**Background**

A drone-racing school flies in a netted hall and, on calm days, outdoors. People stay outside the net. It needs a micro quadcopter that pupils fly through video goggles and repair themselves. The school already owns the goggles, which receive 5.8 GHz analogue video, and a stock of packs: two-cell lithium polymer, 7.4 V, 550 mAh, 52 × 24.5 × 10 mm, 29 g, soft-cased, with a JST RCY plug and an XH balance plug.

**Goals**

- 84 mm between diagonally opposite motors, the school's racing class.
- Full-throttle thrust of at least twice the flying weight. The structure carries up to 0.7 N from each rotor.
- 0.06 h (3.6 minutes) of flying on a charge, at an average of 50 W from the pack.
- A roughly level view when the craft flies 25 to 35° nose down.
- A pupil can change a propeller, a motor or the camera with hand tools and no soldering.
- Settings are changed from a laptop by micro USB without opening the frame.

**Constraints**

- Flying mass at most 70 g, pack included.
- With the pack fitted, it goes into a case pocket 125 × 125 mm and 40 mm deep, propellers in any position.
- A knock of 15 N, up or down, on any motor leaves no lasting bend.
- Dry air up to 35 °C, with full video power.
- 250 craft a year.
- At most €180 each for parts, making and tooling, without the pack, with all tooling paid off in the first year.

# The design

## What the numbers ask for

At the 70 g limit the craft weighs 0.69 N, so twice its weight is 1.4 N, or 0.34 N a rotor. The structure must take double that, 0.7 N, which is still small. The 15 N knock is about twenty times larger, so it sizes the arms.

The pack holds 0.55 Ah × 7.4 V = 4.1 Wh. Flying at 50 W for 0.06 h takes 3.0 Wh, 74% of it. The current is 50 / 7.4 = 6.8 A, or 1.7 A a motor.

## Four open rotors on a wide X

I choose stock 40 mm two-bladed propellers. The motor is 41.9 mm from the centre and the blade tip sweeps 19.9 mm, so a central frame of 20.3 mm radius clears the tips by 1.7 mm. A 51 mm propeller would leave only 16.4 mm for that frame.

On a square X of the same diagonal the motors stand at 29.7 mm each way. The front blades would then pass about 1 mm from the camera's supports, which reach 8.7 mm to each side. With motors at ±32.5 and ±26.5 mm the gap is 3.9 mm.

Ducts would protect the blades. Four of them, 12 mm high with 1.2 mm walls, weigh about 8 g in nylon, all of the 8 g that I have in hand. People stay outside the net, so the rotors stay open.

## Stacking within 40 mm

From the floor up come a 2.7 mm skid, the 10 mm pack, a 2.5 mm plate and a 14.5 mm top frame. The ring's face is then at 29.7 mm.

- **Pack:** on top it would cover 24.5 mm of the ring's 29.4 mm opening, and the flight board needs that air. It goes underneath, on a skid that takes the landings. On the band alone the soft pack would ride 1.2 mm off the ground, and any taller stone could dent a cell.
- **Camera:** standing on the ring at 30°, its 14.2 mm board would reach 29.7 + 12.3 = 42.0 mm, over the limit. It hangs in front, between two cheeks.
- **Aerial:** its 36.5 mm would also break the limit if upright, so it lies flat, pointing aft.

## Arms that take a knock

At the arm's largest lightening hole, 18.5 mm from the motor, 15 N gives 278 N·mm. A flat 2.5 mm arm has 3.2 mm of width left there: 278 / (3.2 × 2.5² / 6) = 83 N/mm². Printed PA12 yields at about 45.

So a keel runs under each arm, tapering from 3 mm deep to 1 mm, and the holes stop at it. The section then has a second moment of about 34 mm⁴ with its top fibre 2.6 mm from the neutral axis, and the stress falls to about 21 N/mm². At 0.7 N it is about 1 N/mm².

The keels end at the pack's bed, where the top frame's screws also pierce the plate. The rear screws' 4.2 mm bores cut into the keels too. That root is the other place to watch, and its stress isn't worked out yet.

## Two printed frames

Moulds for two frames might cost €6,000, or €24 a craft over the first 250. Printing needs no tooling, so both frames are printed.

The bottom frame is PA12 printed from powder, with the motor pads up. The powder supports the keels and the pack's lips underneath. A routed carbon plate would be stiffer, but the lips would be extra pieces. The lips stand 3 mm deep and 25 mm apart. The screw heads sink 0.8 mm into the bed, clear of the soft pack.

The skid is printed from the same powder and weighs 2.1 g. It is a 1.2 mm plate on four runners 1.5 mm high, which guide the band and keep it 0.3 mm off the ground. A lug at each end stops the skid from sliding along the pack.

The top frame is PETG, printed from filament with the ring on the bed, so that posts and cheeks rise without supports. Insert seats and screw pilots are drilled to size.

A round rubber band holds the pack and the skid, in a groove across each end of the plate. At full thrust the two pull with 2.8 N × 31 / 62 = 1.4 N; the band presses with about 4 N.

## Hanging the board and the camera

One board carries flight control, four speed controllers, receiver, display and video. It is FR4, 1 mm thick, in ten layers with parts on both sides. The frames leave 12.5 mm between plate and ring; board, motor plugs and upper gap take 8.8 mm. A second board with 3 mm for its parts would need 12.8 mm.

The board's mounting holes are 25.5 mm apart in a square. Set square-on, they would fall almost where the posts stand. Turned 45°, they fall between the posts. The board hangs on four silicone grommets that snap into its corner claws, under brass inserts in the ring. The ring is only 0.8 mm wide outside the front and side insert holes. If it splits in a trial with hot inserts, it must be widened there.

The camera slides from below into grooves, up to two lugs and past two barbs that hook 0.5 mm under its board. No screws are needed.

## Motors, torque and current

The motors are bought 1102 outrunners of 10,000 rpm/V: 74,000 rpm free at 7.4 V, and about 60,000 under load. An 18,000 rpm/V winding is made for one cell; on two it would run free at 133,000.

The torque constant is 0.95 mN·m/A, so the lasting 1.7 A gives 1.6 mN·m and the 3.4 A peak gives 3.2. Full throttle should take about 2.9 A, or 2.8 mN·m. There is no gearing; the propeller presses on the 1.5 mm shaft with about 20 N. Each shaft runs in two small ball bearings; the lower one takes the 0.7 N thrust, through a clip and a washer.

Each motor's three 0.8 mm leads end in a PicoBlade plug under the board. The camera has a JST SH plug, the aerial a U.FL plug, and the pack's lead an RCY plug. These small connectors save height and mass, but they are the weak link in current.

## Assembly and repair

1. Screw the motors to the bottom frame, three M1.4 × 4 screws each, from below.
2. Melt the inserts into the ring and draw the front and rear M2 × 12 bolts tight as studs.
3. Solder the power lead to the board and snap in the grommets. Push the board onto the studs; fit the two M2 × 8 side bolts and the lock nuts until it lies level.
4. Slide in the camera and plug it in; plug in the aerial and tie it to the ring.
5. Hold the top 10 mm over its seat, which the leads' slack allows, and plug in the motors.
6. Set it down and drive four 2 × 10 wood screws from below.
7. Press on the propellers, pinching hub and pad together so that the arm carries none of the force. Set the skid under the pack and band both on.

Changing a motor reverses steps 5 to 7 and takes out its three screws. The USB socket faces down over a 20 mm window in the plate, open once the pack is off.

## Check against the brief

- **84 mm diagonal:** met, 83.9 mm.
- **Twice its weight in thrust:** to be tested. I expect 40 to 70 g a rotor, 2.6 to 4.5 times the weight.
- **0.7 N a rotor:** met, at about 1 N/mm² in the arm against a yield of about 45.
- **3.6 minutes at 50 W:** missed with these plugs, and to be tested with new ones. The energy suffices, but 6.8 A passes through RCY contacts rated 3 A, and 1.7 A through PicoBlade contacts rated 1 A. That is 5 and 3 times the rated heat, so both must give way to plugs rated for the 12 A and 2.9 A of full throttle. The motors' plugs must still fit under the board. May the packs be re-plugged?
- **Goggles:** to be tested. Several chips' pins must be checked against their data sheets, and the video signal measured on the first board.
- **View:** met, fixed at 30°.
- **Repairs with hand tools:** met; everything a pupil changes is plugged, pressed, snapped or screwed.
- **USB without opening the frame:** met, with the pack off.
- **The school's pack:** met but for its plug, with 0.25 mm of play at each side.
- **70 g:** not shown yet. The parts drawn come to roughly 62 g, an estimate. The board's chips, which aren't drawn, and the new plugs, fuse, heat sink and clip must keep within the other 8 g; the first craft has to be weighed.
- **Case pocket:** met as drawn, about 105 × 111 × 35 mm with the plugs folded behind. The new plugs may reach at most 14 mm further back.
- **15 N knock:** to be tested. The nominal stress is half of yield, but hole corners and arm roots raise it. The root must be calculated first, and the plate thickened there if it would yield.
- **35 °C:** missed by a degree. At 300 mW I estimate the video amplifier 51 K above the air, so 86 °C against my limit of 85. Above 34 °C it runs at reduced power. A heat sink on the amplifier must bring the rise well below 50 K, measured on the first board.
- **250 a year:** met; neither the frames nor the skid need a mould.
- **€180:** not costed. Printed frames, one board and stock motors, camera and propellers serve it, but parts and making must be priced before release.

Other trade-offs remain. The board loses about 3 W and overheats in still air, so on the bench it needs a fan or the video amplifier off. With the motors stopped, the board's processor switches that off by its own temperature sensor; the setting that keeps the amplifier under 85 °C has to be found on the first board. There is no switch or fuse; the pack's plug is the isolator. A short could set the pack alight, so the power lead needs a fuse that bears full throttle's 12 A; its place has to be worked out with the new plug. The pack's loose leads can reach the rear blades, so they need a clip. The skid covers the pack's underside, but not its sides and little of its ends. A dented cell can burn, so the skid must still be proved by drops; 5 mm of height are free if it has to grow.

The model below doesn't have the new plugs, the fuse, the heat sink and the clip yet. I won't release it without them, nor before the cut-off is set, the skid has passed its drops and the sums and tests left open above are done.

design.py (build123d, millimetres) builds the pieces and their assembly, and ends with product, the parts list, where each made piece names the folder of its shop programs. Its other words: bodies: what moves as one, the first standing still; joins: how the copies of a body hold; joints: a tree, each at 0 in the pose drawn; flexible: thin and springy; cables: drawn only; order: each copy with the way it comes from, and how far; show: about six seconds of the product at work; in_place: wound, tied or threaded where it sits; yearly: how many are made in a year; spec: the ratings, loads, sizes and flows of such a product; drives: what moves each axis; balances: it walks, flies, swims or balances. Part 1 of 2:

FILE: design.py
"""84 mm 2S FPV quadcopter with a printed frame. The nose points to -y, the craft's left to +x."""
import functools
import math

from build123d import *


# ---- Axes
MOTOR_X, MOTOR_Y = 32.5, 26.5  # a wide X, 84 across the corners
ARM_LENGTH = math.hypot(MOTOR_X, MOTOR_Y)
# Side in x, side in y, hand (1 turns anticlockwise from above), angle of the blades, angle of a spoke.
ROTORS = {
    "front left": (1, -1, -1, 21, -54),
    "front right": (-1, -1, 1, 54, -20),
    "rear right": (-1, 1, -1, 133, 32),
    "rear left": (1, 1, 1, 84, 47),
}

# ---- Pack and band
BAND_D = 1.2
BAND_FREE = 25  # across, unstretched; fitted it presses with 4 N, three times the pack's pull at full thrust
PACK_W, PACK_L, PACK_H, PACK_EDGE = 24.5, 52, 10, 2  # two 502550 pouch cells
SEAM_R, SEAM_DEPTH = 1, 0.3
BAND_X_LOW, BAND_X_HIGH, BAND_Y = 6.3, 7.4, 25.5

# ---- Skid, between pack and band
RUNNER_H, RUNNER_W, RUNNER_GAP = 1.5, 2, 1.8  # a runner at each side of the band's two runs keeps it off the ground
SKID_T, SKID_L = 1.2, PACK_L - 2 * PACK_EDGE
SKID_LUG_W, SKID_LUG_T, SKID_LUG_H, SKID_PLAY = 9, 1.2, 2.5, 0.25  # a lug at each end of the pack, under its leads
PACK_Z = RUNNER_H + SKID_T

# ---- Bottom frame
PLATE_T = 2.5
PLATE_Z = PACK_Z + PACK_H
DECK_Z = PLATE_Z + PLATE_T
BODY_W, BODY_L, BODY_BLEND = 29.6, 46, 2
HORN_X, HORN_Y, HORN_R = 12.5, 22.6, 3
TONGUE_W, TONGUE_END = 12.6, 27.3
GROOVE_W, GROOVE_DEPTH = 1.4, 1  # for the band
ARM_ROOT, ARM_ROOT_W, ARM_TIP, ARM_TIP_W = 15, 7, 39, 3
PAD_LOBE_R = 2.2
# along, width at the plate, width below, depth
KEEL = [(ARM_ROOT, ARM_ROOT_W, 4.6, 3), (ARM_TIP, ARM_TIP_W, 2.2, 1)]
BED_W, LIP_H, LIP_W, LIP_L, LIP_LEAD = PACK_W + 0.5, 3, 1.3, 22, 0.4  # a lip at each side keeps the pack centred and ties the keels together
ARM_HOLES = [(23.4, -0.4, 1.8, 90), (26.6, 0.35, 1.6, -90), (29.6, -0.3, 1.3, 90), (33.2, 0, 1.1, 0)]  # along, across, radius, turn
ROOT_HOLE_AT, ROOT_HOLE_R, ROOT_HOLE_TURN = (16.1, -11.8), 1.3, 100  # beside each front post
WINDOW_W, WINDOW_L, WINDOW_R = 20, 20, 4  # passes a micro-B plug's 10.6 x 8.5 grip and the camera's plug
END_WINDOW_Y, END_WINDOW_R, END_WINDOW_PITCH = 16.5, 3.6, 5
MOTOR_PCD, MOTOR_HOLE, CLIP_HOLE = 6.6, 1.7, 3  # 11xx motor face, 3 x M1.4 on 6.6
WOOD_HOLE, WOOD_SINK, WOOD_PILOT, WOOD_PILOT_DEPTH = 2.4, 4.2, 1.6, 9
MOTOR_SCREW_L = 4  # five threads in the motor's foot
WOOD_RECESS = 0.8  # the screws' heads lie this far from the pack's soft face

# ---- Top frame
POST_H, RING_T, RING_R = 12.5, 2, 20.3
TOP_H = POST_H + RING_T
RING_Z = DECK_Z + TOP_H
OPENING, OPENING_R = 29.4, 8
STACK_PITCH = 25.5  # whoop board pattern, 25.5 mm square, set with a corner forward
STACK_R = STACK_PITCH / math.sqrt(2)
INSERT_HOLE, INSERT_KNURL, INSERT_PROUD, INSERT_TEETH = 3, 3.5, 0.2, 10
RING_HOLES = [(5.3, 17.1, 1.3, -30), (8.1, 16.3, 1.15, 15)]  # beside each insert: along the bar, out, radius, turn
TAIL_W, TAIL_END, TAIL_BLEND = 4.2, 32.6, 2
TAIL_HOLES = [(23.6, 1.2, 0), (27.2, 1.2, 180), (29.9, 1.2, 0)]  # out, radius, turn
GUSSET_R = 1.8  # the round between post and ring
# Front and rear post: its sides under the ring (x, y), its screw, and its foot (three points of the inner face, corner, ridge, corner).
POSTS = {
    -1: ((8.2, 12.3), (11.2, 15), [(8.2, 13.8), (10.5, 11.8), (13.2, 11.5), (15.3, 12.9), (12.1, 17.9), (8.2, 17)]),
    1: ((9.5, 10.5), (12.8, 13.7), [(9.5, 13), (11.2, 11.2), (13.8, 10.1), (16.5, 11.4), (14.8, 15.6), (10, 16.8)]),
}
RIDGE_R = 0.8
CHEEK_IN, CHEEK_OUT, CHEEK_ROOT = 6.3, 8.7, 15
CHEEK_TOP_END, CHEEK_KNEE, CHEEK_KNEE_DROP, CHEEK_H = 23.8, 29, 3.6, 12.6
BROW_Y = 20.3

# ---- Camera: a 14 mm nano camera with an M7 lens
CAMERA_TILT = 30
CAMERA_Y, CAMERA_DROP = -28.2, 6.4  # middle of the board's face, below the ring's face
CAMERA_W, CAMERA_T = 14.2, 0.9
CAMERA_PLAY, CAMERA_END_PLAY = 0.3, 0.1  # of the board in the cheeks' grooves, and at the stop and the barb
RIB_GRIP, RIB_R, RIB_PLACES = 0.1, 0.8, (-4.5, 2.5)  # ribs on each groove's rear wall press the board against its front wall
STOP_W, STOP_T = 1.1, 1.8  # a lug on each cheek over the camera's second board
BARB, BARB_LAND, BARB_RAMP, BARB_T = 0.5, 0.3, 1.1, 2.6  # under each lower corner of the board: the cheeks spring apart as it goes in from below
CAMERA_REAR_W, CAMERA_REAR_H, CAMERA_REAR_GAP, CAMERA_REAR_T = 12, 13.2, 1.6, 0.7  # its second board
CAMERA_BACK = -CAMERA_T - CAMERA_REAR_GAP - CAMERA_REAR_T
HOLDER_W, HOLDER_H = 9, 3.2
LENS_NECK_D, LENS_D, LENS_HEAD, LENS_FRONT = 7, 10.2, 7, 10.4
LENS_MOUTH_D, LENS_STEP_D, GLASS_D = 7.6, 5.2, 3.8
LENS_PITCH, LENS_BACK = 0.35, 1  # M7 x 0.35

# ---- Flight board
BOARD_W, BOARD_T, BOARD_TURN = 29, 1, 45
BOARD_EAR_R, BOARD_HOLE, BOARD_MOUTH = 2.6, 3, 2.2  # the corners' claws
GROMMET_D, GROMMET_H, GROMMET_BORE = 4.5, 5.5, 1.8  # as squeezed, when a side bolt's tip is flush with its insert
BOLT_L, LONG_BOLT_L, WASHER_T = 8, 12, 0.3  # the front and rear bolts run through their grommets to lock nuts
GROMMET_SQUEEZE = 0.35  # at each end
GROMMET_Z = RING_Z - RING_T - GROMMET_H
BOARD_Z = GROMMET_Z + (GROMMET_H - BOARD_T) / 2
SOCKET_PITCH, SOCKET_OUT, SOCKET_ALONG, SOCKET_H, PLUG_OUT = 1.25, 13.2, 5, 4.2, 1.3  # Molex PicoBlade, 3 poles
# On the board, in the order of ROTORS: place of the middle pin, and the turn that points its -y side inward.
SOCKETS = [(SOCKET_ALONG, -SOCKET_OUT, 180), (-SOCKET_OUT, SOCKET_ALONG, 90), (-SOCKET_ALONG, SOCKET_OUT, 0), (SOCKET_OUT, -SOCKET_ALONG, -90)]
COAX_AT, COAX_TURN = (-2.4, -11), 62  # U.FL socket, and where its plug points
BATTERY_PADS = [(13, 4.6), (13, 7.6)]  # plus, minus
BATTERY_HOLE = 1.4
USB_AT = (1.6, -1.6)  # upright micro-B socket underneath, reached through the frame's window
CAMERA_SOCKET_AT, CAMERA_SOCKET_TURN = (-5.5, -4.5), 90  # underneath, over the same window
SH_PITCH, SH_SOCKET_H, SH_MATED_H = 1, 4.25, 6.3  # JST SH, 3 poles: video, ground, 5 V

# ---- Motor: 1102, nine teeth and twelve magnets; heights from its foot
FOOT_H, FOOT_LUG_R, FOOT_R = 1.8, 1.4, 2.9
TUBE_D, TUBE_TOP = 4.8, 7.1
BEARING_D, BEARING_H, BEARING_LOW = 4, 1.2, 0.9  # 681X
SHAFT_D, SHAFT_LOW, SHAFT_TOP, CLIP_GROOVE = 1.5, 0.1, 14, 1.1
CLIP_D, CLIP_T, SHIM_D, SHIM_T = 2.6, 0.25, 2.3, 0.15
STATOR_D, STATOR_H, STATOR_Z, TEETH = 11, 2, 4.2, 9
YOKE_R, TOOTH_W, SHOE_T, SHOE_W = 3, 0.8, 0.4, 2.9
COIL_W, COIL_H, COIL_TURNS = 2.1, 3.6, 4
BELL_D, BELL_LOW, BELL_TOP, BELL_WALL, RIM_T, RIM_IN = 13.8, 3.5, 7.4, 0.5, 0.5, 5.6
MAGNETS, MAGNET_H, MAGNET_ARC, AIR_GAP = 12, 3, 25, 0.15
SPOKE_W, SPOKE_RISE, BELL_HUB_D, BELL_HUB_TOP = 1.6, 0.5, 4.2, 9
SLEEVE_W, SLEEVE_IN, SLEEVE_OUT, SLEEVE_LOW, SLEEVE_TOP = 3.4, 5.6, 9.3, 0.7, 3.1
LEAD_D = 0.8

# ---- Propeller: the stock 40 mm two-bladed one for a 1.5 mm shaft
HUB_D, HUB_H, HUB_EDGE, HUB_DRAFT, HUB_MOUTH = 5.2, 5, 1.2, 1, 2.2
HUB_BORE, HUB_GRIP, HUB_GRIP_L = 1.54, 1.49, 2.2  # a round bore that narrows at its top: about 20 N to push on or pull off
# Along the blade: radius, leading edge (across, height), trailing edge (across, height), thickness.
BLADE = [
    (1.4, 1.7, 3.6, -1.5, 0.8, 1.2),
    (4, 3.9, 4.0, -1.3, 0.8, 0.9),
    (7, 5.4, 4.3, -0.9, 0.7, 0.7),
    (10, 6.2, 4.3, -0.7, 0.8, 0.6),
    (13, 6.1, 3.9, -0.9, 1.0, 0.5),
    (16, 5.1, 3.3, -1.4, 1.3, 0.45),
    (18, 3.9, 2.8, -1.9, 1.5, 0.4),
    (19.8, 2.2, 2.2, -2.3, 1.5, 0.35),
]
BLADE_EDGE, BLADE_CAMBER = 0.2, 0.06

# ---- Video aerial and its tie
AERIAL_ROOT, AERIAL_HEADING, AERIAL_RISE = (3.1, 15, RING_Z + 1), -5.5, 1
AERIAL_STEPS = [(1, 6), (1.6, 11), (2.5, 24.5)]  # radius, end of each length of heat-shrink
AERIAL_NOSE, AERIAL_TIP, AERIAL_TIP_D = 27, 36.5, 0.7
COAX_D, BOOT_D, BOOT_L = 0.9, 2, 10
TIE_W, TIE_T, TIE_HEAD, TIE_HEAD_H = 2.5, 0.9, 4.4, 3.8

# ---- Plugs
RCY_PITCH = XH_PITCH = 2.5  # JST RCY and JST XH
POWER_D, BALANCE_D, CAMERA_WIRE_D = 1.6, 1.3, 0.8

LOW = (Align.CENTER, Align.CENTER, Align.MIN)
HIGH = (Align.CENTER, Align.CENTER, Align.MAX)
QUADRANTS = [(1, -1), (-1, -1), (-1, 1), (1, 1)]
ARM_TURNS = [math.degrees(math.atan2(sy * MOTOR_Y, sx * MOTOR_X)) for sx, sy in QUADRANTS]


def camera_plane(ring_face):
    """The face of the camera's board, with z along the line of sight."""
    tilt = math.radians(CAMERA_TILT)
    return Plane((0, CAMERA_Y, ring_face - CAMERA_DROP), x_dir=(1, 0, 0), z_dir=(0, -math.cos(tilt), math.sin(tilt)))


def pad_holes():
    """Places of the twelve motor screws."""
    return [(Rot(Z=turn) * Pos(ARM_LENGTH) * Rot(Z=120 * k) * Pos(MOTOR_PCD / 2)).position for turn in ARM_TURNS for k in range(3)]


def post_holes():
    return [(sx * POSTS[sy][1][0], sy * POSTS[sy][1][1]) for sx, sy in QUADRANTS]


def stack_holes():
    """Left, rear, right, front."""
    return [(STACK_R, 0), (0, STACK_R), (-STACK_R, 0), (0, -STACK_R)]


def make_bottom_frame():
    """The cross that carries motors and pack; the pack's bed is z = 0."""
    with BuildPart() as keel:
        for along, upper, lower, depth in KEEL:
            with BuildSketch(Plane.YZ.offset(along)):
                Polygon((-upper / 2, 0), (-lower / 2, -depth), (lower / 2, -depth), (upper / 2, 0), align=None)
        loft()
    with BuildSketch() as arm:
        with Locations((ARM_LENGTH, 0)):
            RegularPolygon(MOTOR_PCD / 2 + 2 * PAD_LOBE_R, 3)
        fillet(arm.vertices(), PAD_LOBE_R)
        Polygon((ARM_ROOT, -ARM_ROOT_W / 2), (ARM_TIP, -ARM_TIP_W / 2), (ARM_TIP, ARM_TIP_W / 2), (ARM_ROOT, ARM_ROOT_W / 2), align=None)
        fillet([v for v in arm.vertices() if ARM_ROOT < v.X < ARM_TIP and abs(v.Y) < ARM_TIP_W / 2 + 0.2], 1)
    with BuildSketch() as arm_holes:
        for along, across, radius, turn in ARM_HOLES:
            with Locations((along, across)):
                RegularPolygon(radius, 3, rotation=turn)
        fillet(arm_holes.vertices(), 0.3)
    with BuildSketch() as root_hole:
        with Locations(ROOT_HOLE_AT):
            RegularPolygon(ROOT_HOLE_R, 3, rotation=ROOT_HOLE_TURN)
        fillet(root_hole.vertices(), 0.4)
    with BuildPart() as frame:
        with BuildSketch() as plan:
            Rectangle(BODY_W, BODY_L)
            RectangleRounded(TONGUE_W, 2 * TONGUE_END, 1)
            with GridLocations(2 * HORN_X, 0, 2, 1):
                SlotCenterToCenter(2 * HORN_Y, 2 * HORN_R, rotation=90)
            with GridLocations(BODY_W + 2, 0, 2, 1):
                Rectangle(2, 20, mode=Mode.SUBTRACT)
            with Locations([Rot(Z=turn) for turn in ARM_TURNS]):
                add(arm.sketch)
            fillet([v for v in plan.vertices() if abs(abs(v.X) - HORN_X - HORN_R) < 0.01 and 15 < abs(v.Y) < 20], BODY_BLEND)
            fillet([v for v in plan.vertices() if abs(abs(v.X) - BODY_W / 2) < 0.01 and abs(v.Y) < 10], 2 * BODY_BLEND)
            RectangleRounded(WINDOW_W, WINDOW_L, WINDOW_R, mode=Mode.SUBTRACT)
        extrude(amount=PLATE_T)
        with Locations([Rot(Z=turn) for turn in ARM_TURNS]):
            add(keel.part)
        with BuildSketch(Plane.XZ):
            Polygon((-BODY_W / 2, 0), (-BED_W / 2 - LIP_W, -LIP_H), (BED_W / 2 + LIP_W, -LIP_H), (BODY_W / 2, 0), align=None)
        extrude(amount=LIP_L / 2, both=True)
        with BuildSketch(Plane.XZ):
            Polygon((-BED_W / 2, 0), (-BED_W / 2, LIP_LEAD - LIP_H), (-BED_W / 2 - LIP_LEAD, -LIP_H), (BED_W / 2 + LIP_LEAD, -LIP_H),
                    (BED_W / 2, LIP_LEAD - LIP_H), (BED_W / 2, 0), align=None)
        extrude(amount=TONGUE_END, both=True, mode=Mode.SUBTRACT)
        with BuildSketch(Plane.XY.offset(PLATE_T)):
            with Locations([Rot(Z=turn) for turn in ARM_TURNS]):
                add(arm_holes.sketch)
            add([root_hole.sketch, root_hole.sketch.mirror(Plane.YZ)])
        extrude(amount=-PLATE_T, mode=Mode.SUBTRACT)
        with BuildSketch() as windows:
            for side in (1, -1):
                for k in (-1, 0, 1):
                    with Locations((k * END_WINDOW_PITCH, side * (END_WINDOW_Y + (0.9 if k else -0.9)))):
                        RegularPolygon(END_WINDOW_R, 3, rotation=side * (-90 if k else 90))
            fillet(windows.vertices(), 0.6)
        extrude(amount=PLATE_T, mode=Mode.SUBTRACT)
        with GridLocations(2 * MOTOR_X, 2 * MOTOR_Y, 2, 2):
            Cylinder(CLIP_HOLE / 2, PLATE_T, align=LOW, mode=Mode.SUBTRACT)
        with Locations(pad_holes()):
            Cylinder(MOTOR_HOLE / 2, PLATE_T, align=LOW, mode=Mode.SUBTRACT)
        with Locations([Pos(x, y, WOOD_RECESS - 0.1) * Rot(X=180) for x, y in post_holes()]):
            Cylinder(WOOD_SINK / 2, WOOD_RECESS + LIP_H, align=LOW, mode=Mode.SUBTRACT)
            CounterSinkHole(WOOD_HOLE / 2, WOOD_SINK / 2, counter_sink_angle=90)
        # A groove across each tongue keeps the band.
        with BuildSketch(Plane.YZ):
            with Locations([(side * BAND_Y, PLATE_T) for side in (1, -1)]):
                SlotOverall(2 * GROOVE_DEPTH, GROOVE_W, rotation=90)
        extrude(amount=TONGUE_W / 2, both=True, mode=Mode.SUBTRACT)
    return frame.part


def post(end):
    """A post on the +x side: a ridged foot that flows into a sector of the ring."""
    (side_x, side_y), _, foot = POSTS[end]
    high, centre = POST_H - GUSSET_R, OPENING / 2 - OPENING_R
    inner = [Vector(centre, end * centre, high) + Vector(OPENING_R * math.cos(a), end * OPENING_R * math.sin(a))
             for a in (math.acos((side_x - centre) / OPENING_R), math.radians(55), math.asin((side_y - centre) / OPENING_R))]
    first, last = math.asin(side_y / RING_R), math.acos(side_x / RING_R)
    rim = [Vector(RING_R * math.cos(a), end * RING_R * math.sin(a), high) for a in (first + (last - first) * f for f in (0, 0.05, 0.1, 0.5, 0.9, 0.95, 1))]
    with BuildLine() as head:
        ThreePointArc(*inner)
        Line(inner[2], rim[0])
        for k in (0, 2, 4):
            ThreePointArc(*rim[k:k + 3])
        Line(rim[6], inner[0])
    a, b, c, d, ridge, e = (Vector(x, end * y) for x, y in foot)
    with BuildLine() as sole:
        ThreePointArc(a, b, c)
        Line(c, d)
        FilletPolyline(d, ridge, e, radius=RIDGE_R)
        Line(e, a)
    with BuildPart() as shaft:
        loft([Face(sole.wire()), Face(head.wire())], ruled=True)
    return shaft.part


def make_top_frame():
    """The ring with its posts, camera cheeks and aerial tail; the posts stand on z = 0."""
    (front_x, front_y), (rear_x, rear_y) = POSTS[-1][0], POSTS[1][0]
    with BuildPart() as gussets:
        with BuildSketch(Plane.XY.offset(POST_H)):
            Circle(RING_R)
            RectangleRounded(OPENING, OPENING, OPENING_R, mode=Mode.SUBTRACT)
        extrude(amount=-GUSSET_R)
        with BuildSketch(Plane.YZ), Locations(((rear_y - front_y) / 2, 0)):
            RectangleRounded(rear_y + front_y, 2 * POST_H, GUSSET_R)
        extrude(amount=2 * RING_R, both=True, mode=Mode.SUBTRACT)
        for side_x, way in ((front_x, 1), (rear_x, -1)):
            with BuildSketch(Plane.XZ):
                RectangleRounded(2 * side_x, 2 * POST_H, GUSSET_R)
            extrude(amount=way * 2 * RING_R, mode=Mode.SUBTRACT)
    with BuildPart() as cheek:
        toe = CHEEK_KNEE + (CHEEK_H - CHEEK_KNEE_DROP) * math.tan(math.radians(CAMERA_TILT))
        with BuildSketch(Plane.YZ.offset(CHEEK_IN)):
            Polygon((-CHEEK_ROOT, TOP_H), (-CHEEK_TOP_END, TOP_H), (-CHEEK_KNEE, TOP_H - CHEEK_KNEE_DROP), (-toe, TOP_H - CHEEK_H),
                    (-CHEEK_ROOT, TOP_H - CHEEK_H), align=None)
        extrude(amount=CHEEK_OUT - CHEEK_IN)
        fillet(cheek.faces().sort_by(Axis.X)[-1].edges().sort_by(Axis.Y)[0], 1.2)
        # The camera's groove with its ribs, the barb under it and the stop above.
        seat, edge, floor = camera_plane(TOP_H), CAMERA_W / 2, (CAMERA_W + CAMERA_PLAY) / 2
        with Locations(seat):
            Box(2 * floor, 2 * CAMERA_W, CAMERA_T + CAMERA_PLAY, align=HIGH, mode=Mode.SUBTRACT)
        with BuildSketch(Plane.YZ.offset(CHEEK_IN)):
            with Locations([tuple(seat.from_local_coords((0, along, RIB_GRIP - CAMERA_T - RIB_R)))[1:] for along in RIB_PLACES]):
                Circle(RIB_R)
        extrude(amount=floor - CHEEK_IN)
        catch = -edge - CAMERA_END_PLAY
        tip = catch - BARB_LAND - BARB_RAMP
        with BuildSketch(seat.offset(-CAMERA_T - CAMERA_PLAY)):
            Polygon((floor, catch), (edge - BARB, catch), (edge - BARB, catch - BARB_LAND), (floor, tip), ((floor + CHEEK_OUT) / 2, tip),
                    (CHEEK_OUT, catch), (CHEEK_OUT, catch + BARB_T), (floor, catch + BARB_T), align=None)
        extrude(amount=BARB_T)
        with BuildSketch(seat.offset(CAMERA_BACK + (CAMERA_REAR_T - STOP_T) / 2)), Locations((CHEEK_IN, CAMERA_REAR_H / 2 + CAMERA_END_PLAY)):
            Rectangle(STOP_W, 2 * STOP_T, align=(Align.MAX, Align.MIN))
        extrude(amount=STOP_T)
        split(bisect_by=Plane.XY.offset(TOP_H), keep=Keep.BOTTOM)
    with BuildSketch() as bar_holes:
        for side in (1, -1):
            for along, out, radius, turn in RING_HOLES:
                with Locations((side * along, out)):
                    RegularPolygon(radius, 3, rotation=90 + side * (turn - 90))
        fillet(bar_holes.vertices(), 0.3)
    with BuildSketch() as tail_holes:
        for out, radius, turn in TAIL_HOLES:
            with Locations((radius / 4 * (1 if turn else -1), out)):
                RegularPolygon(radius, 3, rotation=turn)
        fillet(tail_holes.vertices(), 0.3)
    with BuildPart() as top:
        with BuildSketch(Plane.XY.offset(POST_H)) as ring:
            Circle(RING_R)
            with Locations((0, TAIL_END / 2)):
                RectangleRounded(TAIL_W, TAIL_END, 0.6)
            fillet([v for v in ring.vertices() if abs(abs(v.X) - TAIL_W / 2) < 0.01 and v.Y < RING_R], TAIL_BLEND)
            Rectangle(2 * CHEEK_OUT, BROW_Y, align=(Align.CENTER, Align.MAX))
            RectangleRounded(OPENING, OPENING, OPENING_R, mode=Mode.SUBTRACT)
        extrude(amount=RING_T)
        add(gussets.part)
        for shape in (post(-1), post(1), cheek.part):
            add([shape, shape.mirror(Plane.YZ)])
        with BuildSketch(Plane.XY.offset(POST_H)):
            with PolarLocations(0, 4):
                add(bar_holes.sketch)
            add(tail_holes.sketch)
        extrude(amount=RING_T, mode=Mode.SUBTRACT)
        with Locations([(x, y, POST_H) for x, y in stack_holes()]):
            Cylinder(INSERT_HOLE / 2, RING_T, align=LOW, mode=Mode.SUBTRACT)
        with Locations(post_holes()):
            Cylinder(WOOD_PILOT / 2, WOOD_PILOT_DEPTH, align=LOW, mode=Mode.SUBTRACT)
    return top.part


def blade_line(row):
    """Trailing edge, middle and leading edge of the camber line of one row, as (across, height)."""
    _, lead_y, lead_z, trail_y, trail_z, _ = row
    return (trail_y, trail_z), ((lead_y + trail_y) / 2, (lead_z + trail_z) / 2 + BLADE_CAMBER * (lead_y - trail_y)), (lead_y, lead_z)


def blade_section(row, hand):
    lifts = (BLADE_EDGE / 2, row[5] / 2, BLADE_EDGE / 2)
    upper, lower = ([(row[0], hand * y, z + side * lift) for (y, z), lift in zip(blade_line(row), lifts)] for side in (1, -1))
    with BuildLine() as outline:
        ThreePointArc(*upper)
        Line(upper[2], lower[2])
        ThreePointArc(*lower[::-1])
        Line(lower[0], upper[0])
    return Face(outline.wire())


@functools.cache
def propeller(hand):
    """Two blades on a push-on hub, whose underside is z = 0. The leading edge is the high, curved one."""
    with BuildPart() as blade:
        loft([blade_section(row, hand) for row in BLADE])
    with BuildPart() as prop:
        Cone(HUB_D / 2, HUB_D / 2 - HUB_H * math.tan(math.radians(HUB_DRAFT)), HUB_H, align=LOW, rotation=(0, 0, -hand * 90))
        fillet(prop.edges().sort_by(Axis.Z)[-1], HUB_EDGE)
        with PolarLocations(0, 2):
            add(blade.part)
        mouth = (HUB_MOUTH - HUB_GRIP) / 2
        with BuildSketch(Plane.XZ):
            Polygon((0, 0), (HUB_MOUTH / 2, 0), (HUB_BORE / 2, 0.6), (HUB_GRIP / 2, HUB_H - mouth - HUB_GRIP_L), (HUB_GRIP / 2, HUB_H - mouth),
                    (HUB_MOUTH / 2, HUB_H), (0, HUB_H), align=None)
        revolve(axis=Axis.Z, mode=Mode.SUBTRACT)
    return prop.part


def make_propeller_ccw():
    return propeller(1)


def make_propeller_cw():
    return propeller(-1)


def board_outline():
    """A square with an open claw at each corner, into which a grommet snaps."""
    with BuildSketch() as outline:
        Rectangle(BOARD_W, BOARD_W)
        with PolarLocations(STACK_R, 4, start_angle=45):
            Circle(BOARD_EAR_R)
        fillet(outline.vertices(), 1)
        with PolarLocations(STACK_R, 4, start_angle=45):
            Circle(BOARD_HOLE / 2, mode=Mode.SUBTRACT)
            Rectangle(2 * BOARD_EAR_R, BOARD_MOUTH, align=(Align.MIN, Align.CENTER), mode=Mode.SUBTRACT)
    return outline.sketch


def socket_pins(socket):
    x, y, turn = socket
    return [(Pos(x, y) * Rot(Z=turn) * Pos(k * SOCKET_PITCH)).position for k in (-1, 0, 1)]


def make_flight_board():
    with BuildPart() as board:
        extrude(board_outline(), BOARD_T)
        with Locations([pin for socket in SOCKETS for pin in socket_pins(socket)]):
            Cylinder(0.25, BOARD_T, align=LOW, mode=Mode.SUBTRACT)
        with Locations(BATTERY_PADS):
            Cylinder(BATTERY_HOLE / 2, BOARD_T, align=LOW, mode=Mode.SUBTRACT)
    return board.part


# ---- The bought motor, part by part; +x points out along the arm, the leads leave toward -x
def make_motor_base():
    with BuildPart() as base:
        with BuildSketch():
            Circle(FOOT_R)
            with PolarLocations(MOTOR_PCD / 4, 3):
                SlotCenterToCenter(MOTOR_PCD / 2, 2 * FOOT_LUG_R)
        extrude(amount=FOOT_H)
        Cylinder(TUBE_D / 2, TUBE_TOP, align=LOW)
        with Locations((0, 0, FOOT_H)):
            Cylinder(TUBE_D / 2 + 0.15, STATOR_Z - FOOT_H, align=LOW)
        # The tab that the leads are sleeved to.
        with Locations((0, 0, SLEEVE_LOW + 0.4)):
            Box(SLEEVE_IN, 2, FOOT_H - SLEEVE_LOW - 0.4, align=(Align.MAX, Align.CENTER, Align.MIN))
        with BuildSketch(Plane.YZ.offset(-SLEEVE_OUT)), Locations((0, (SLEEVE_LOW + SLEEVE_TOP) / 2)):
            RectangleRounded(SLEEVE_W, SLEEVE_TOP - SLEEVE_LOW, 0.8)
        extrude(amount=SLEEVE_OUT - SLEEVE_IN)
        Cylinder(BEARING_D / 2 - 0.3, TUBE_TOP, align=LOW, mode=Mode.SUBTRACT)
        Cylinder(BEARING_D / 2, BEARING_LOW + BEARING_H, align=LOW, mode=Mode.SUBTRACT)
        with Locations((0, 0, TUBE_TOP)):
            Cylinder(BEARING_D / 2, BEARING_H, align=HIGH, mode=Mode.SUBTRACT)
        with PolarLocations(MOTOR_PCD / 2, 3):
            Cylinder(0.7, FOOT_H, align=LOW, mode=Mode.SUBTRACT)
    return base.part


def make_motor_stator():
    with BuildPart() as stator:
        with BuildSketch(Plane.XY.offset(STATOR_Z)):
            Circle(STATOR_D / 2)
            Circle(STATOR_D / 2 - SHOE_T, mode=Mode.SUBTRACT)
            with PolarLocations(STATOR_D / 2, TEETH, start_angle=180 / TEETH):
                Rectangle(2, math.pi * STATOR_D / TEETH - SHOE_W, mode=Mode.SUBTRACT)
            with PolarLocations(0, TEETH):
                Rectangle(STATOR_D / 2 - SHOE_T / 2, TOOTH_W, align=(Align.MIN, Align.CENTER))
            Circle(YOKE_R)
            Circle(TUBE_D / 2, mode=Mode.SUBTRACT)
        extrude(amount=STATOR_H)
    return stator.part


def make_motor_winding():
    """Nine coils, and the ring of their links under the stack."""
    first, last = YOKE_R + 0.1, STATOR_D / 2 - SHOE_T - 0.25
    step = (last - first) / COIL_TURNS
    with BuildPart() as coil:
        for k in range(COIL_TURNS):
            with BuildSketch(Plane.YZ.offset(first + k * step)), Locations((0, STATOR_Z + STATOR_H / 2)):
                RectangleRounded(COIL_W - 0.2 + 0.2 * k, COIL_H - 0.3 * abs(k - 1.4), 0.75)
                Rectangle(TOOTH_W, STATOR_H, mode=Mode.SUBTRACT)
            extrude(amount=step)
    with BuildPart() as winding:
        with PolarLocations(0, TEETH):
            add(coil.part)
        with BuildSketch(Plane.XY.offset(STATOR_Z - 0.6)):
            Circle(first + 0.3)
            Circle(first - 0.3, mode=Mode.SUBTRACT)
        extrude(amount=0.4)
    return winding.part


def make_motor_bearing():
    with BuildPart() as bearing:
        Cylinder(BEARING_D / 2, BEARING_H, align=LOW)
        Cylinder(SHAFT_D / 2 + 0.015, BEARING_H, align=LOW, mode=Mode.SUBTRACT)
        with BuildSketch(Plane.XY, Plane.XY.offset(BEARING_H - 0.1)):
            Circle(BEARING_D / 2 - 0.3)
            Circle(SHAFT_D / 2 + 0.35, mode=Mode.SUBTRACT)
        extrude(amount=0.1, mode=Mode.SUBTRACT)
    return bearing.part


def make_motor_bell():
    """The flux ring with its three-spoked cap."""
    outer = BELL_D / 2
    with BuildPart() as bell:
        with BuildSketch(Plane.XZ):
            Polygon((outer - BELL_WALL, BELL_LOW), (outer, BELL_LOW), (outer, BELL_TOP - 0.2), (outer - 0.2, BELL_TOP), (RIM_IN, BELL_TOP),
                    (RIM_IN, BELL_TOP - RIM_T), (outer - BELL_WALL, BELL_TOP - RIM_T), align=None)
        revolve(axis=Axis.Z)
        with BuildSketch([Plane.XZ.rotated((0, 0, 120 * k)) for k in range(3)]):
            Polygon((1, BELL_HUB_TOP - 1), (RIM_IN - 0.6, BELL_TOP - 0.15), (outer - 0.25, BELL_TOP - 0.15), (outer - 0.25, BELL_TOP + SPOKE_RISE),
                    (RIM_IN - 0.5, BELL_TOP + SPOKE_RISE), (BELL_HUB_D / 2, BELL_HUB_TOP - 0.2), (1, BELL_HUB_TOP - 0.2), align=None)
        extrude(amount=SPOKE_W / 2, both=True)
        with Locations((0, 0, BELL_HUB_TOP)):
            Cylinder(BELL_HUB_D / 2, 1.1, align=HIGH)
            Cylinder(SHAFT_D / 2 + 0.35, BELL_HUB_TOP - TUBE_TOP, align=HIGH)
            Cylinder(SHAFT_D / 2, BELL_HUB_TOP, align=HIGH, mode=Mode.SUBTRACT)
    return bell.part


def make_motor_magnet():
    with BuildPart() as magnet:
        with BuildSketch(Plane.XZ), Locations((STATOR_D / 2 + AIR_GAP, BELL_TOP - RIM_T)):
            Rectangle(BELL_D / 2 - BELL_WALL - STATOR_D / 2 - AIR_GAP, MAGNET_H, align=(Align.MIN, Align.MAX))
        revolve(axis=Axis.Z, revolution_arc=MAGNET_ARC)
    return magnet.part


CLIP_Z = BEARING_LOW - SHIM_T - CLIP_T - 0.05


def make_motor_shaft():
    with BuildPart() as shaft:
        with Locations((0, 0, SHAFT_LOW)):
            Cylinder(SHAFT_D / 2, SHAFT_TOP - SHAFT_LOW, align=LOW)
        chamfer(shaft.edges().sort_by(Axis.Z)[-1], 0.2)
        with BuildSketch(Plane.XY.offset(CLIP_Z)):
            Circle(SHAFT_D)
            Circle(CLIP_GROOVE / 2, mode=Mode.SUBTRACT)
        extrude(amount=CLIP_T, mode=Mode.SUBTRACT)
    return shaft.part


def make_motor_shim():
    with BuildPart() as shim:
        with BuildSketch(Plane.XY.offset(CLIP_Z + CLIP_T)):
            Circle(SHIM_D / 2)
            Circle(SHAFT_D / 2, mode=Mode.SUBTRACT)
        extrude(amount=SHIM_T)
    return shim.part


def make_motor_clip():
    with BuildPart() as clip:
        with BuildSketch(Plane.XY.offset(CLIP_Z)):
            Circle(CLIP_D / 2)
            Circle(CLIP_GROOVE / 2, mode=Mode.SUBTRACT)
            Rectangle(CLIP_D, CLIP_GROOVE - 0.2, align=(Align.MIN, Align.CENTER), mode=Mode.SUBTRACT)
        extrude(amount=CLIP_T)
    return clip.part


# ---- Fasteners
def make_motor_screw():
    """M1.4 pan head with a cross recess."""
    with BuildPart() as screw:
        Cylinder(1.25, 0.7, align=LOW)
        fillet(screw.edges().sort_by(Axis.Z)[-1], 0.3)
        Cylinder(0.7, MOTOR_SCREW_L, align=HIGH)
        with Locations((0, 0, 0.7)), PolarLocations(0, 2, angular_range=180):
            Box(1.4, 0.35, 0.5, align=HIGH, mode=Mode.SUBTRACT)
    return screw.part


def make_wood_screw():
    """2 x 10 countersunk."""
    with BuildPart() as screw:
        with BuildSketch(Plane.XZ):
            Polygon((0, 0), (2, 0), (1, -1), (1, -7.6), (0.1, -10), (0, -10), align=None)
        revolve(axis=Axis.Z)
        with PolarLocations(0, 2, angular_range=180):
            Box(2, 0.5, 0.7, align=HIGH, mode=Mode.SUBTRACT)
    return screw.part


def cap_screw(length):
    """ISO 4762 M2."""
    with BuildPart() as bolt:
        Cylinder(1.9, 2, align=LOW)
        chamfer(bolt.edges().sort_by(Axis.Z)[-1], 0.2)
        Cylinder(1, length, align=HIGH)
        chamfer(bolt.edges().sort_by(Axis.Z)[0], 0.24)
        with BuildSketch(Plane.XY.offset(2)):
            RegularPolygon(0.75, 6, major_radius=False)
        extrude(amount=-1.1, mode=Mode.SUBTRACT)
    return bolt.part


def make_bolt():
    return cap_screw(BOLT_L)


def make_long_bolt():
    return cap_screw(LONG_BOLT_L)


def make_lock_nut():
    """ISO 10511 M2."""
    with BuildPart() as nut:
        with BuildSketch():
            RegularPolygon(2, 6, major_radius=False)
        extrude(amount=1.6)
        Cylinder(1.9, 2.2, align=LOW)
        chamfer(nut.edges().sort_by(Axis.Z)[-1], 0.3)
        Cylinder(1, 2.2, align=LOW, mode=Mode.SUBTRACT)
    return nut.part


def make_washer():
    """ISO 7089 M2."""
    with BuildPart() as washer:
        Cylinder(2.5, WASHER_T, align=LOW)
        Cylinder(1.1, WASHER_T, align=LOW, mode=Mode.SUBTRACT)
    return washer.part


def make_insert():
    """Heat-set M2 insert; its knurl melts into the ring, and its end stands proud."""
    with BuildPart() as insert:
        Cylinder(INSERT_HOLE / 2, RING_T, align=HIGH)
        with BuildSketch(Plane.XY.offset(INSERT_PROUD)):
            Polygon(*[Vector(INSERT_HOLE / 2 if k % 2 else INSERT_KNURL / 2 + 0.1).rotate(Axis.Z, k * 180 / INSERT_TEETH) for k in range(2 * INSERT_TEETH)], align=None)
            Circle(INSERT_KNURL / 2, mode=Mode.INTERSECT)
            Circle(INSERT_HOLE / 2 + 0.05)
        extrude(amount=-INSERT_PROUD - RING_T / 2)
        Cylinder(1, 3 * RING_T, mode=Mode.SUBTRACT)
    return insert.part


def make_grommet():
    """At its free height."""
    flange = (GROMMET_H - BOARD_T) / 2
    with BuildPart() as grommet:
        with Locations((0, 0, -GROMMET_SQUEEZE), (0, 0, flange + BOARD_T)):
            Cylinder(GROMMET_D / 2, flange + GROMMET_SQUEEZE, align=LOW)
        fillet(grommet.edges().filter_by(GeomType.CIRCLE), 0.4)
        Cylinder(BOARD_HOLE / 2, GROMMET_H, align=LOW)
        Cylinder(GROMMET_BORE / 2, 3 * GROMMET_H, mode=Mode.SUBTRACT)
    return grommet.part


# ---- The bought camera; z = 0 is the face of its front board
def make_camera_board():
    with BuildPart() as board:
        Box(CAMERA_W, CAMERA_W, CAMERA_T, align=HIGH)
        with Locations((0, 0, -CAMERA_T)):
            Box(9, 11, CAMERA_REAR_GAP, align=HIGH)
        with Locations((0, 0, -CAMERA_T - CAMERA_REAR_GAP)):
            Box(CAMERA_REAR_W, CAMERA_REAR_H, CAMERA_REAR_T, align=HIGH)
        Box(HOLDER_W, HOLDER_W, HOLDER_H, align=LOW)
        chamfer(board.faces().sort_by(Axis.Z)[-1].edges(), 0.3)
        with Locations((0, 0, HOLDER_H)):
            Cylinder(LENS_NECK_D / 2 + 0.6, 0.8, align=LOW)
            Cylinder(LENS_NECK_D / 2, 2 * (HOLDER_H - LENS_BACK), mode=Mode.SUBTRACT)
    return board.part


def make_camera_lens():
    with BuildPart() as lens:
        with BuildSketch(Plane.XZ):
            Polygon((0, LENS_BACK), (LENS_NECK_D / 2, LENS_BACK), (LENS_NECK_D / 2, LENS_HEAD - 0.6), (LENS_D / 2, LENS_HEAD), (LENS_D / 2, LENS_FRONT - 0.3),
                    (LENS_D / 2 - 0.3, LENS_FRONT), (LENS_MOUTH_D / 2, LENS_FRONT), (LENS_MOUTH_D / 2, LENS_FRONT - 0.5),
                    (LENS_STEP_D / 2, LENS_FRONT - 0.6), (LENS_STEP_D / 2, LENS_FRONT - 0.8), (GLASS_D / 2, LENS_FRONT - 0.8),
                    (GLASS_D / 2, LENS_FRONT - 1.6), (0, LENS_FRONT - 1.6), align=None)
        revolve(axis=Axis.Z)
    return lens.part


def make_camera_glass():
    with BuildPart() as glass:
        with BuildSketch(Plane.XZ):
            with BuildLine():
                Polyline((0, LENS_FRONT - 0.3), (0, LENS_FRONT - 1.6), (GLASS_D / 2, LENS_FRONT - 1.6), (GLASS_D / 2, LENS_FRONT - 0.8))
                TangentArc((0, LENS_FRONT - 0.3), (GLASS_D / 2, LENS_FRONT - 0.8), tangent=(1, 0))
            make_face()
        revolve(axis=Axis.Z)
    return glass.part


CAMERA_CHIPS = [(-3.9, 6, 0), (-5.7, 4.2, 90), (5.5, 2.6, 90), (5.5, 0, 90)]
CAMERA_CRYSTAL_AT = (5, -6.1)
CAMERA_JOINTS = [(-1.7, 5.7), (-0.4, 5.7), (2.9, 5.7), (4.2, 5.7), (5.5, 5.7)]


def make_camera_capacitor():
    with BuildPart() as chip:
        Box(1.8, 1, 0.8, align=LOW)
    return chip.part


def make_camera_crystal():
    with BuildPart() as can:
        Box(2, 1.6, 0.5, align=LOW)
        fillet(can.edges().filter_by(Axis.Z), 0.2)
    return can.part


def make_camera_solder():
    with BuildPart() as blob:
        with BuildSketch():
            SlotOverall(1.5, 0.85, rotation=90)
        extrude(amount=0.45)
        fillet(blob.faces().sort_by(Axis.Z)[-1].edges(), 0.35)
    return blob.part


# ---- Aerial, along +y
def make_aerial_sleeve():
    (thin, thin_end), (neck, neck_end), (sleeve, sleeve_end) = AERIAL_STEPS
    with BuildPart() as aerial:
        with BuildSketch() as half:
            Polygon((0, 0), (thin, 0), (thin, thin_end), (neck, thin_end + 0.2), (neck, neck_end - 0.8), (sleeve, neck_end + 0.6), (sleeve, sleeve_end - 1),
                    (1.3, sleeve_end + 1), (1, AERIAL_NOSE), (0, AERIAL_NOSE), align=None)
            fillet([v for v in half.vertices() if neck_end - 1 < v.Y < AERIAL_NOSE - 1], 1)
        revolve(axis=Axis.Y)
    return aerial.part


def make_aerial_tip():
    with BuildPart() as tip:
        with BuildSketch(Plane.XZ.offset(-AERIAL_NOSE)):
            Circle(AERIAL_TIP_D / 2)
        extrude(amount=AERIAL_NOSE - AERIAL_TIP)
    return tip.part


def make_coax_socket():
    """U.FL socket."""
    with BuildPart() as socket:
        Box(2.6, 2.6, 0.35, align=LOW)
        Cylinder(1, 1.25, align=LOW)
    return socket.part


def make_coax_plug():
    """U.FL plug; the coax leaves along +x."""
    with BuildPart() as plug:
        with BuildSketch(Plane.XY.offset(0.4)):
            Circle(1.4)
            Rectangle(2.4, 2.8, align=(Align.MIN, Align.CENTER))
        extrude(amount=1.9)
        chamfer(plug.faces().sort_by(Axis.Z)[-1].edges(), 0.25)
        Cylinder(0.98, 1.25, align=LOW, mode=Mode.SUBTRACT)
    return plug.part


BOOT_START, BOOT_RISE = Vector(2.4, 0, 1.65), 5


def make_coax_boot():
    """Heat-shrink over the plug's crimp."""
    with BuildPart() as boot:
        with BuildSketch(Plane.YZ.offset(BOOT_START.X)), Locations((0, BOOT_START.Z)):
            Ellipse(1.3, 0.6)
        with BuildSketch(Plane.YZ.offset(BOOT_START.X + 2)), Locations((0, BOOT_START.Z + 0.3)):
            Ellipse(BOOT_D / 2, 0.8)
        with BuildSketch(Plane.YZ.offset(BOOT_START.X + BOOT_L)), Locations((0, BOOT_START.Z + BOOT_L * math.tan(math.radians(BOOT_RISE)))):
            Ellipse(BOOT_D / 2 - 0.1, 0.8)
        loft(ruled=True)
    return boot.part


TIE_AT, TIE_TURN, TIE_LOOP = (1.9, 13.6, RING_Z), 52, (-0.1, 9)  # the loop's inner and outer end, along the tie


def make_cable_tie():
    """Drawn tight round the ring and the aerial; z = 0 is the ring's face."""
    inner, outer = TIE_LOOP
    over = 2 * AERIAL_STEPS[0][0] + 0.05
    corners = [(inner, -RING_T), (outer, -RING_T), (outer, 0.2), (5, over), (inner, over)]
    with BuildPart() as head:
        Box(TIE_HEAD, TIE_HEAD, TIE_HEAD_H, align=LOW)
        fillet(head.edges(), 0.4)
        with Locations((0, 0.3, TIE_HEAD_H)):
            Box(2.7, 2.2, 1.2, align=HIGH, mode=Mode.SUBTRACT)
            Box(1, 2.2, 1.2, align=HIGH)
    with BuildPart() as tie:
        with BuildSketch(Plane.XZ):
            Polygon(*corners, align=None)
            offset(amount=TIE_T)
            Polygon(*corners, align=None, mode=Mode.SUBTRACT)
        extrude(amount=TIE_W / 2, both=True)
        with Locations(Pos(-1.4, -1.1, 1.3) * Rot(Z=10 - TIE_TURN)):
            add(head.part)
    return tie.part


# ---- Sockets, plugs, pack and band
def make_motor_socket():
    """PicoBlade header; it hangs under z = 0 with its pins up through the board."""
    with BuildPart() as socket:
        with Locations((0, -0.45)):
            Box(5.5, 3.2, SOCKET_H, align=HIGH)
            with Locations((0, 0, -SOCKET_H)):
                Box(4.3, 2.4, 2.7, align=LOW, mode=Mode.SUBTRACT)
        with Locations((0, -2.05, -SOCKET_H)):
            Box(1.6, 1, 2.7, align=LOW, mode=Mode.SUBTRACT)
        with GridLocations(SOCKET_PITCH, 0, 3, 1):
            Cylinder(0.2, BOARD_T + 0.6, align=LOW)
    return socket.part


def make_usb_socket():
    """USB micro-B, 6.9 x 1.85 inside its shell; it hangs under z = 0."""
    with BuildPart() as socket:
        with BuildSketch() as shell:
            Rectangle(7.4, 2.35)
            chamfer(shell.vertices().group_by(Axis.Y)[0], 0.8)
        extrude(amount=-5)
        with BuildSketch(Plane.XY.offset(-5)):
            offset(shell.sketch, -0.25)
            with Locations((0, 0.3)):
                Rectangle(5, 0.6, mode=Mode.SUBTRACT)
        extrude(amount=3.5, mode=Mode.SUBTRACT)
    return socket.part


def make_motor_plug():
    """PicoBlade plug with its key."""
    with BuildPart() as plug:
        with Locations((0, -0.45, -SOCKET_H - PLUG_OUT)):
            Box(4.34, 2.44, 2.7 + PLUG_OUT, align=LOW)
            Box(5, 2.9, 0.7, align=LOW)
        with Locations((0, -1.8, -SOCKET_H)):
            Box(1.4, 0.5, 2.4, align=LOW)
    return plug.part


def make_camera_socket():
    """JST SH header; it hangs under z = 0, and the pocket's offset keys the plug."""
    with BuildPart() as socket:
        Box(5, 2.9, SH_SOCKET_H, align=HIGH)
        with Locations((0, 0.2, -SH_SOCKET_H)):
            Box(4, 1.8, 3, align=LOW, mode=Mode.SUBTRACT)
            with Locations((0, 0.6)):
                Box(4.5, 0.6, 3, align=LOW, mode=Mode.SUBTRACT)
    return socket.part


def make_camera_plug():
    """JST SH plug with its two key ribs."""
    with BuildPart() as plug:
        with Locations((0, 0.2, -SH_MATED_H)):
            Box(4.04, 1.84, SH_MATED_H - SH_SOCKET_H + 3, align=LOW)
            Box(5, 2.4, 1, align=LOW)
            with Locations((0, 0.6)):
                Box(4.4, 0.5, SH_MATED_H - SH_SOCKET_H + 2.5, align=LOW)
    return plug.part


def make_pack_plug():
    """JST RCY plug with two spring sockets; the wires enter at x = 0."""
    with BuildPart() as plug:
        Box(5, 2.6, 5.2, align=(Align.MIN, Align.CENTER, Align.CENTER))
        with Locations((0, 0, 0.3)):
            Box(14.6, 2.4, 4.4, align=(Align.MIN, Align.CENTER, Align.CENTER))
        chamfer(plug.faces().sort_by(Axis.X)[-1].edges(), 0.4)
        with Locations((9, -1.2, 0.2)):
            Box(9, 0.8, 1.3, mode=Mode.SUBTRACT)
        with Locations([(14.6, 0, 0.3 + side * RCY_PITCH / 2) for side in (1, -1)]):
            Box(10, 0.8, 0.8, mode=Mode.SUBTRACT)
    return plug.part


def make_craft_plug():
    """JST RCY receptacle with two pins; the wires enter at x = 0."""
    with BuildPart() as plug:
        Box(8, 5.2, 3.6, align=(Align.MIN, Align.CENTER, Align.CENTER))
        with Locations((8, 0, 0)):
            Box(8.5, 5.8, 3.9, align=(Align.MIN, Align.CENTER, Align.CENTER))
        chamfer(plug.edges().filter_by(Axis.X), 0.3)
        with Locations((16.5, 0, 0)):
            Box(16, 4.6, 2.6, mode=Mode.SUBTRACT)
        with Locations([(0, side * RCY_PITCH / 2, 0) for side in (1, -1)]):
            Box(3, 2, 2.4, mode=Mode.SUBTRACT)
            with Locations((10.5, 0, 0)):
                Box(5, 0.64, 0.64)
    return plug.part


def make_balance_plug():
    """JST XH, three poles; the wires enter at x = 0."""
    with BuildPart() as plug:
        Box(7.7, 8.2, 4, align=(Align.MIN, Align.CENTER, Align.CENTER))
        Box(0.8, 9.8, 4, align=(Align.MIN, Align.CENTER, Align.CENTER))
        chamfer(plug.faces().sort_by(Axis.X)[-1].edges(), 0.4)
        with Locations([(0, k * XH_PITCH, 0) for k in (-1, 0, 1)]):
            with Locations((5.6, 0, 2)):
                Box(2, 1, 1, mode=Mode.SUBTRACT)
            with Locations((7.7, 0, -0.5)):
                Box(6, 0.9, 0.9, mode=Mode.SUBTRACT)
    return plug.part


def make_pack():
    with BuildPart() as pack:
        Box(PACK_W, PACK_L, PACK_H, align=LOW)
        fillet(pack.edges(), PACK_EDGE)
        # The seam between the two cells shows through the wrap at each end.
        with BuildSketch(Plane.YZ), Locations([(side * (PACK_L / 2 + SEAM_R - SEAM_DEPTH), PACK_H / 2) for side in (1, -1)]):
            Circle(SEAM_R)
        extrude(amount=PACK_W / 2 - PACK_EDGE, both=True, mode=Mode.SUBTRACT)
    return pack.part


def make_skid():
    """A plate on four runners, with a lug at each end of the pack; the ground is z = 0."""
    with BuildPart() as skid:
        with Locations((0, 0, RUNNER_H)):
            Box(PACK_W, SKID_L, SKID_T, align=LOW)
        fillet(skid.edges().filter_by(Axis.Z), PACK_EDGE)
        with Locations((0, 0, RUNNER_H)):
            Box(SKID_LUG_W, PACK_L + 2 * (SKID_PLAY + SKID_LUG_T), SKID_T + SKID_LUG_H, align=LOW)
        with Locations((0, 0, PACK_Z)):
            Box(PACK_W, PACK_L + 2 * SKID_PLAY, PACK_H, align=LOW, mode=Mode.SUBTRACT)
        with Locations([(side * BAND_X_LOW + k * (RUNNER_GAP + RUNNER_W) / 2, 0, 0) for side in (1, -1) for k in (1, -1)]):
            Box(RUNNER_W, SKID_L, RUNNER_H, align=LOW)
    return skid.part


def make_band():
    """One loop: twice along under the skid, and across the frame's tongue at each end."""
    r, end = BAND_D / 2, PACK_L / 2 + BAND_D / 2
    quarter = [((BAND_X_LOW, end, RUNNER_H - r), PACK_EDGE + r), ((BAND_X_HIGH, end, PLATE_Z - 1), 2), ((BAND_X_HIGH, BAND_Y, DECK_Z - GROOVE_DEPTH + r), 1)]
    corners = [(Vector(sx * x, sy * y, z), bend) for sx, sy in QUADRANTS for (x, y, z), bend in quarter[::-sx * sy]]
    with BuildLine() as path:
        arcs = []
        for k, (here, bend) in enumerate(corners):
            back, on = ((corners[n % len(corners)][0] - here).normalized() for n in (k - 1, k + 1))
            run = bend / math.tan(math.radians(back.get_angle(on) / 2))
            arcs.append(TangentArc(here + back * run, here + on * run, tangent=-back))
        for a, b in zip(arcs, arcs[1:] + arcs[:1]):
            Line(a @ 1, b @ 0)
    with BuildPart() as band:
        loop = path.wire()
        with BuildSketch(Plane(loop @ 0, z_dir=loop % 0)):
            Circle(r)
        sweep(path=loop)
    return band.part

# ---- Places
MOTORS = [Location((sx * MOTOR_X, sy * MOTOR_Y, DECK_Z), (0, 0, turn)) for (sx, sy), turn in zip(QUADRANTS, ARM_TURNS)]
BELLS = [Location(motor.position, (0, 0, rotor[4])) for motor, rotor in zip(MOTORS, ROTORS.values())]
PROPS = [Location(motor.position + (0, 0, BELL_HUB_TOP), (0, 0, rotor[3])) for motor, rotor in zip(MOTORS, ROTORS.values())]
BOARD = Location((0, 0, BOARD_Z), (0, 0, BOARD_TURN))
SOCKET_PLACES = [BOARD * Location((x, y, 0), (0, 0, turn)) for x, y, turn in SOCKETS]
CAMERA_SOCKET = BOARD * Location((*CAMERA_SOCKET_AT, 0), (0, 0, CAMERA_SOCKET_TURN))
COAX = BOARD * Location((*COAX_AT, BOARD_T), (0, 0, COAX_TURN))
CAMERA = camera_plane(RING_Z).location
AERIAL = Pos(AERIAL_ROOT) * Rot(Z=AERIAL_HEADING) * Rot(X=AERIAL_RISE)
PACK_PLUG = Pos(15.3, 55.6, 23.1) * Rot(Z=28) * Rot(X=35)
CRAFT_PLUG = Pos(13.1, 28.2, 18.6) * Rot(Z=132) * Rot(X=22)
BALANCE_PLUG = Pos(8.2, 51.2, 11.3) * Rot(Z=56) * Rot(Y=-26) * Rot(X=35)
DOWN = Rot(X=180)

if __name__ == "__main__":
    base, stator, winding, bearing = make_motor_base(), make_motor_stator(), make_motor_winding(), make_motor_bearing()
    bell, magnet, shaft, shim, clip = make_motor_bell(), make_motor_magnet(), make_motor_shaft(), make_motor_shim(), make_motor_clip()
    motor_screw, wood_screw, bolt, washer, insert, grommet = make_motor_screw(), make_wood_screw(), make_bolt(), make_washer(), make_insert(), make_grommet()
    socket, plug, capacitor, solder = make_motor_socket(), make_motor_plug(), make_camera_capacitor(), make_camera_solder()
    long_bolt, lock_nut = make_long_bolt(), make_lock_nut()
    left, rear, right, front = stack_holes()
    assembly = Compound(children=[
        Pos(Z=PLATE_Z) * make_bottom_frame(),  # Bottom frame-1
        Pos(Z=DECK_Z) * make_top_frame(),  # Top frame-1
        BOARD * make_flight_board(),  # Flight board-1
        *[place * make_propeller_cw() for place in PROPS[0::2]],  # Propeller CW
        *[place * make_propeller_ccw() for place in PROPS[1::2]],  # Propeller CCW
        *[place * base for place in MOTORS],  # Motor base
        *[place * stator for place in MOTORS],  # Motor stator
        *[place * winding for place in MOTORS],  # Motor winding
        *[place * Pos(Z=z) * bearing for place in MOTORS for z in (BEARING_LOW, TUBE_TOP - BEARING_H)],  # Motor bearing
        *[place * bell for place in BELLS],  # Motor bell
        *[place * Rot(Z=k * 360 / MAGNETS) * magnet for place in BELLS for k in range(MAGNETS)],  # Motor magnet
        *[place * shaft for place in BELLS],  # Motor shaft
        *[place * shim for place in BELLS],  # Motor shim
        *[place * clip for place in BELLS],  # Motor clip
        *[Pos(hole + (0, 0, PLATE_Z)) * DOWN * motor_screw for hole in pad_holes()],  # Motor screw
        *[Pos(x, y, PLATE_Z + WOOD_RECESS) * DOWN * wood_screw for x, y in post_holes()],  # Wood screw
        *[Pos(x, y, RING_Z) * insert for x, y in stack_holes()],  # Insert
        *[Pos(x, y, GROMMET_Z) * grommet for x, y in stack_holes()],  # Grommet
        *[Pos(x, y, GROMMET_Z - WASHER_T) * DOWN * bolt for x, y in (left, right)],  # Bolt
        *[Pos(x, y, RING_Z + INSERT_PROUD + WASHER_T) * long_bolt for x, y in (rear, front)],  # Long bolt
        *[Pos(x, y, RING_Z + INSERT_PROUD) * washer for x, y in (rear, front)],  # Washer
        *[Pos(x, y, GROMMET_Z - WASHER_T) * washer for x, y in stack_holes()],  # Washer
        *[Pos(x, y, GROMMET_Z - WASHER_T) * DOWN * lock_nut for x, y in (rear, front)],  # Lock nut
        *[place * socket for place in SOCKET_PLACES],  # Motor socket
        *[place * plug for place in SOCKET_PLACES],  # Motor plug
        BOARD * Pos(USB_AT) * make_usb_socket(),  # USB socket-1
        CAMERA_SOCKET * make_camera_socket(),  # Camera socket-1
        CAMERA_SOCKET * make_camera_plug(),  # Camera plug-1
        CAMERA * make_camera_board(),  # Camera board-1
        CAMERA * make_camera_lens(),  # Camera lens-1
        CAMERA * make_camera_glass(),  # Camera glass-1
        *[CAMERA * Pos(x, y) * Rot(Z=turn) * capacitor for x, y, turn in CAMERA_CHIPS],  # Camera capacitor
        CAMERA * Pos(CAMERA_CRYSTAL_AT) * make_camera_crystal(),  # Camera crystal-1
        *[CAMERA * Pos(x, y) * solder for x, y in CAMERA_JOINTS],  # Camera solder joint
        COAX * make_coax_socket(),  # Coax socket-1
        COAX * make_coax_plug(),  # Coax plug-1
        COAX * make_coax_boot(),  # Coax boot-1
        AERIAL * make_aerial_sleeve(),  # Aerial sleeve-1
        AERIAL * make_aerial_tip(),  # Aerial tip-1
        Pos(TIE_AT) * Rot(Z=TIE_TURN) * make_cable_tie(),  # Cable tie-1
        Pos(0, 0, 0) * make_skid(),  # Skid-1
        Pos(Z=PACK_Z) * make_pack(),  # Battery pack-1
        Pos(0, 0, 0) * make_band(),  # Battery band-1
        PACK_PLUG * make_pack_plug(),  # Pack plug-1
        CRAFT_PLUG * make_craft_plug(),  # Power plug-1
        BALANCE_PLUG * make_balance_plug(),  # Balance plug-1
    ])


def cable(d, finish, points, first=None, last=None):
    """A cable on the airframe through these points; first and last are the ways in which it leaves and ends."""
    points = [Vector(p) for p in points]
    legs = [(b - a).normalized() for a, b in zip(points, points[1:])]
    ways = [Vector(first or legs[0]), *(a + b for a, b in zip(legs, legs[1:])), Vector(last or legs[-1])]
    return {"d": d, "finish": finish, "through": [["airframe", [round(c, 2) for c in p], [round(c, 3) for c in w.normalized()]] for p, w in zip(points, ways)]}


def spot(place, *point):
    return (place * Pos(*point)).position


def way(place, *direction):
    return spot(place, *direction) - place.position


# Supply rails
#   7.4 V (8.4 full): from the pack through the two RCY plugs and the 20 AWG lead to pads J6 and a 1 milliohm shunt; 2.5 A in a hover,
#   12 A for seconds at full throttle on a full pack, which gives 16.5 A. It feeds the bridges, their gate drivers and the 5 V converter.
#   5 V, 3 A: step-down converter U7; feeds the camera and the video amplifier, and through diode D3 the 3.3 V regulator.
#   3.3 V, 1 A: regulator U8; feeds processor, gyro, receiver, display and video chips, and the four speed controllers' processors, 0.3 A in all.
#   USB feeds only that regulator, through diode D2: without the pack, motors, camera and video amplifier are dead.
# Drives and sensors
#   Front left, front right, rear right and rear left motor: controllers U10 to U13 and gate drivers U15 to U18, each with three 7 A half bridges,
#   through sockets J1 to J4 and three 28 AWG leads; 1 A in a hover, 2.9 A at full throttle, 3.4 A at the peak, with no limit on the output.
#   They have no brake or encoder: the idle phase tells the rotor's angle, and a rotor that doesn't turn is shut off.
#   PicoBlade (1 A) and RCY (3 A) contacts bear a hover, but not the 1.7 A and 6.8 A of average flying; both must give way to stronger plugs.
#   Camera: red (5 V), black and yellow (video) lead to socket J8 under the board, and from there to the display chip U3.
#   Gyro U2, the pack's voltage divider and the shunt's amplifier U19 lie on the board.
#   Video leaves by socket J5 and the coax, at 25 to 300 mW; the receiver's aerial is on the board.
# The pack is bare, as flight packs are; the display warns at 3.5 V a cell. The motors are cooled by their propellers' wash.

# The slack bow of each motor's middle lead, from its plug toward the motor: out in x, out in y, height; in the order of ROTORS.
REAR_BOW = [(15.9, 5, 15.2), (20.3, 5.2, 16), (22.5, 9, 18), (23.2, 15.8, 17.9)]
BOWS = [[(15.2, 4.6, 16.2), (18.8, 5.8, 17.3), (20, 10.4, 17.9), (22, 15.6, 18.1)],
        [(15.9, 6.3, 15.4), (20.1, 8.5, 16.9), (21.6, 11.9, 18.4), (23.1, 16.6, 18)], REAR_BOW, REAR_BOW]
cables = []
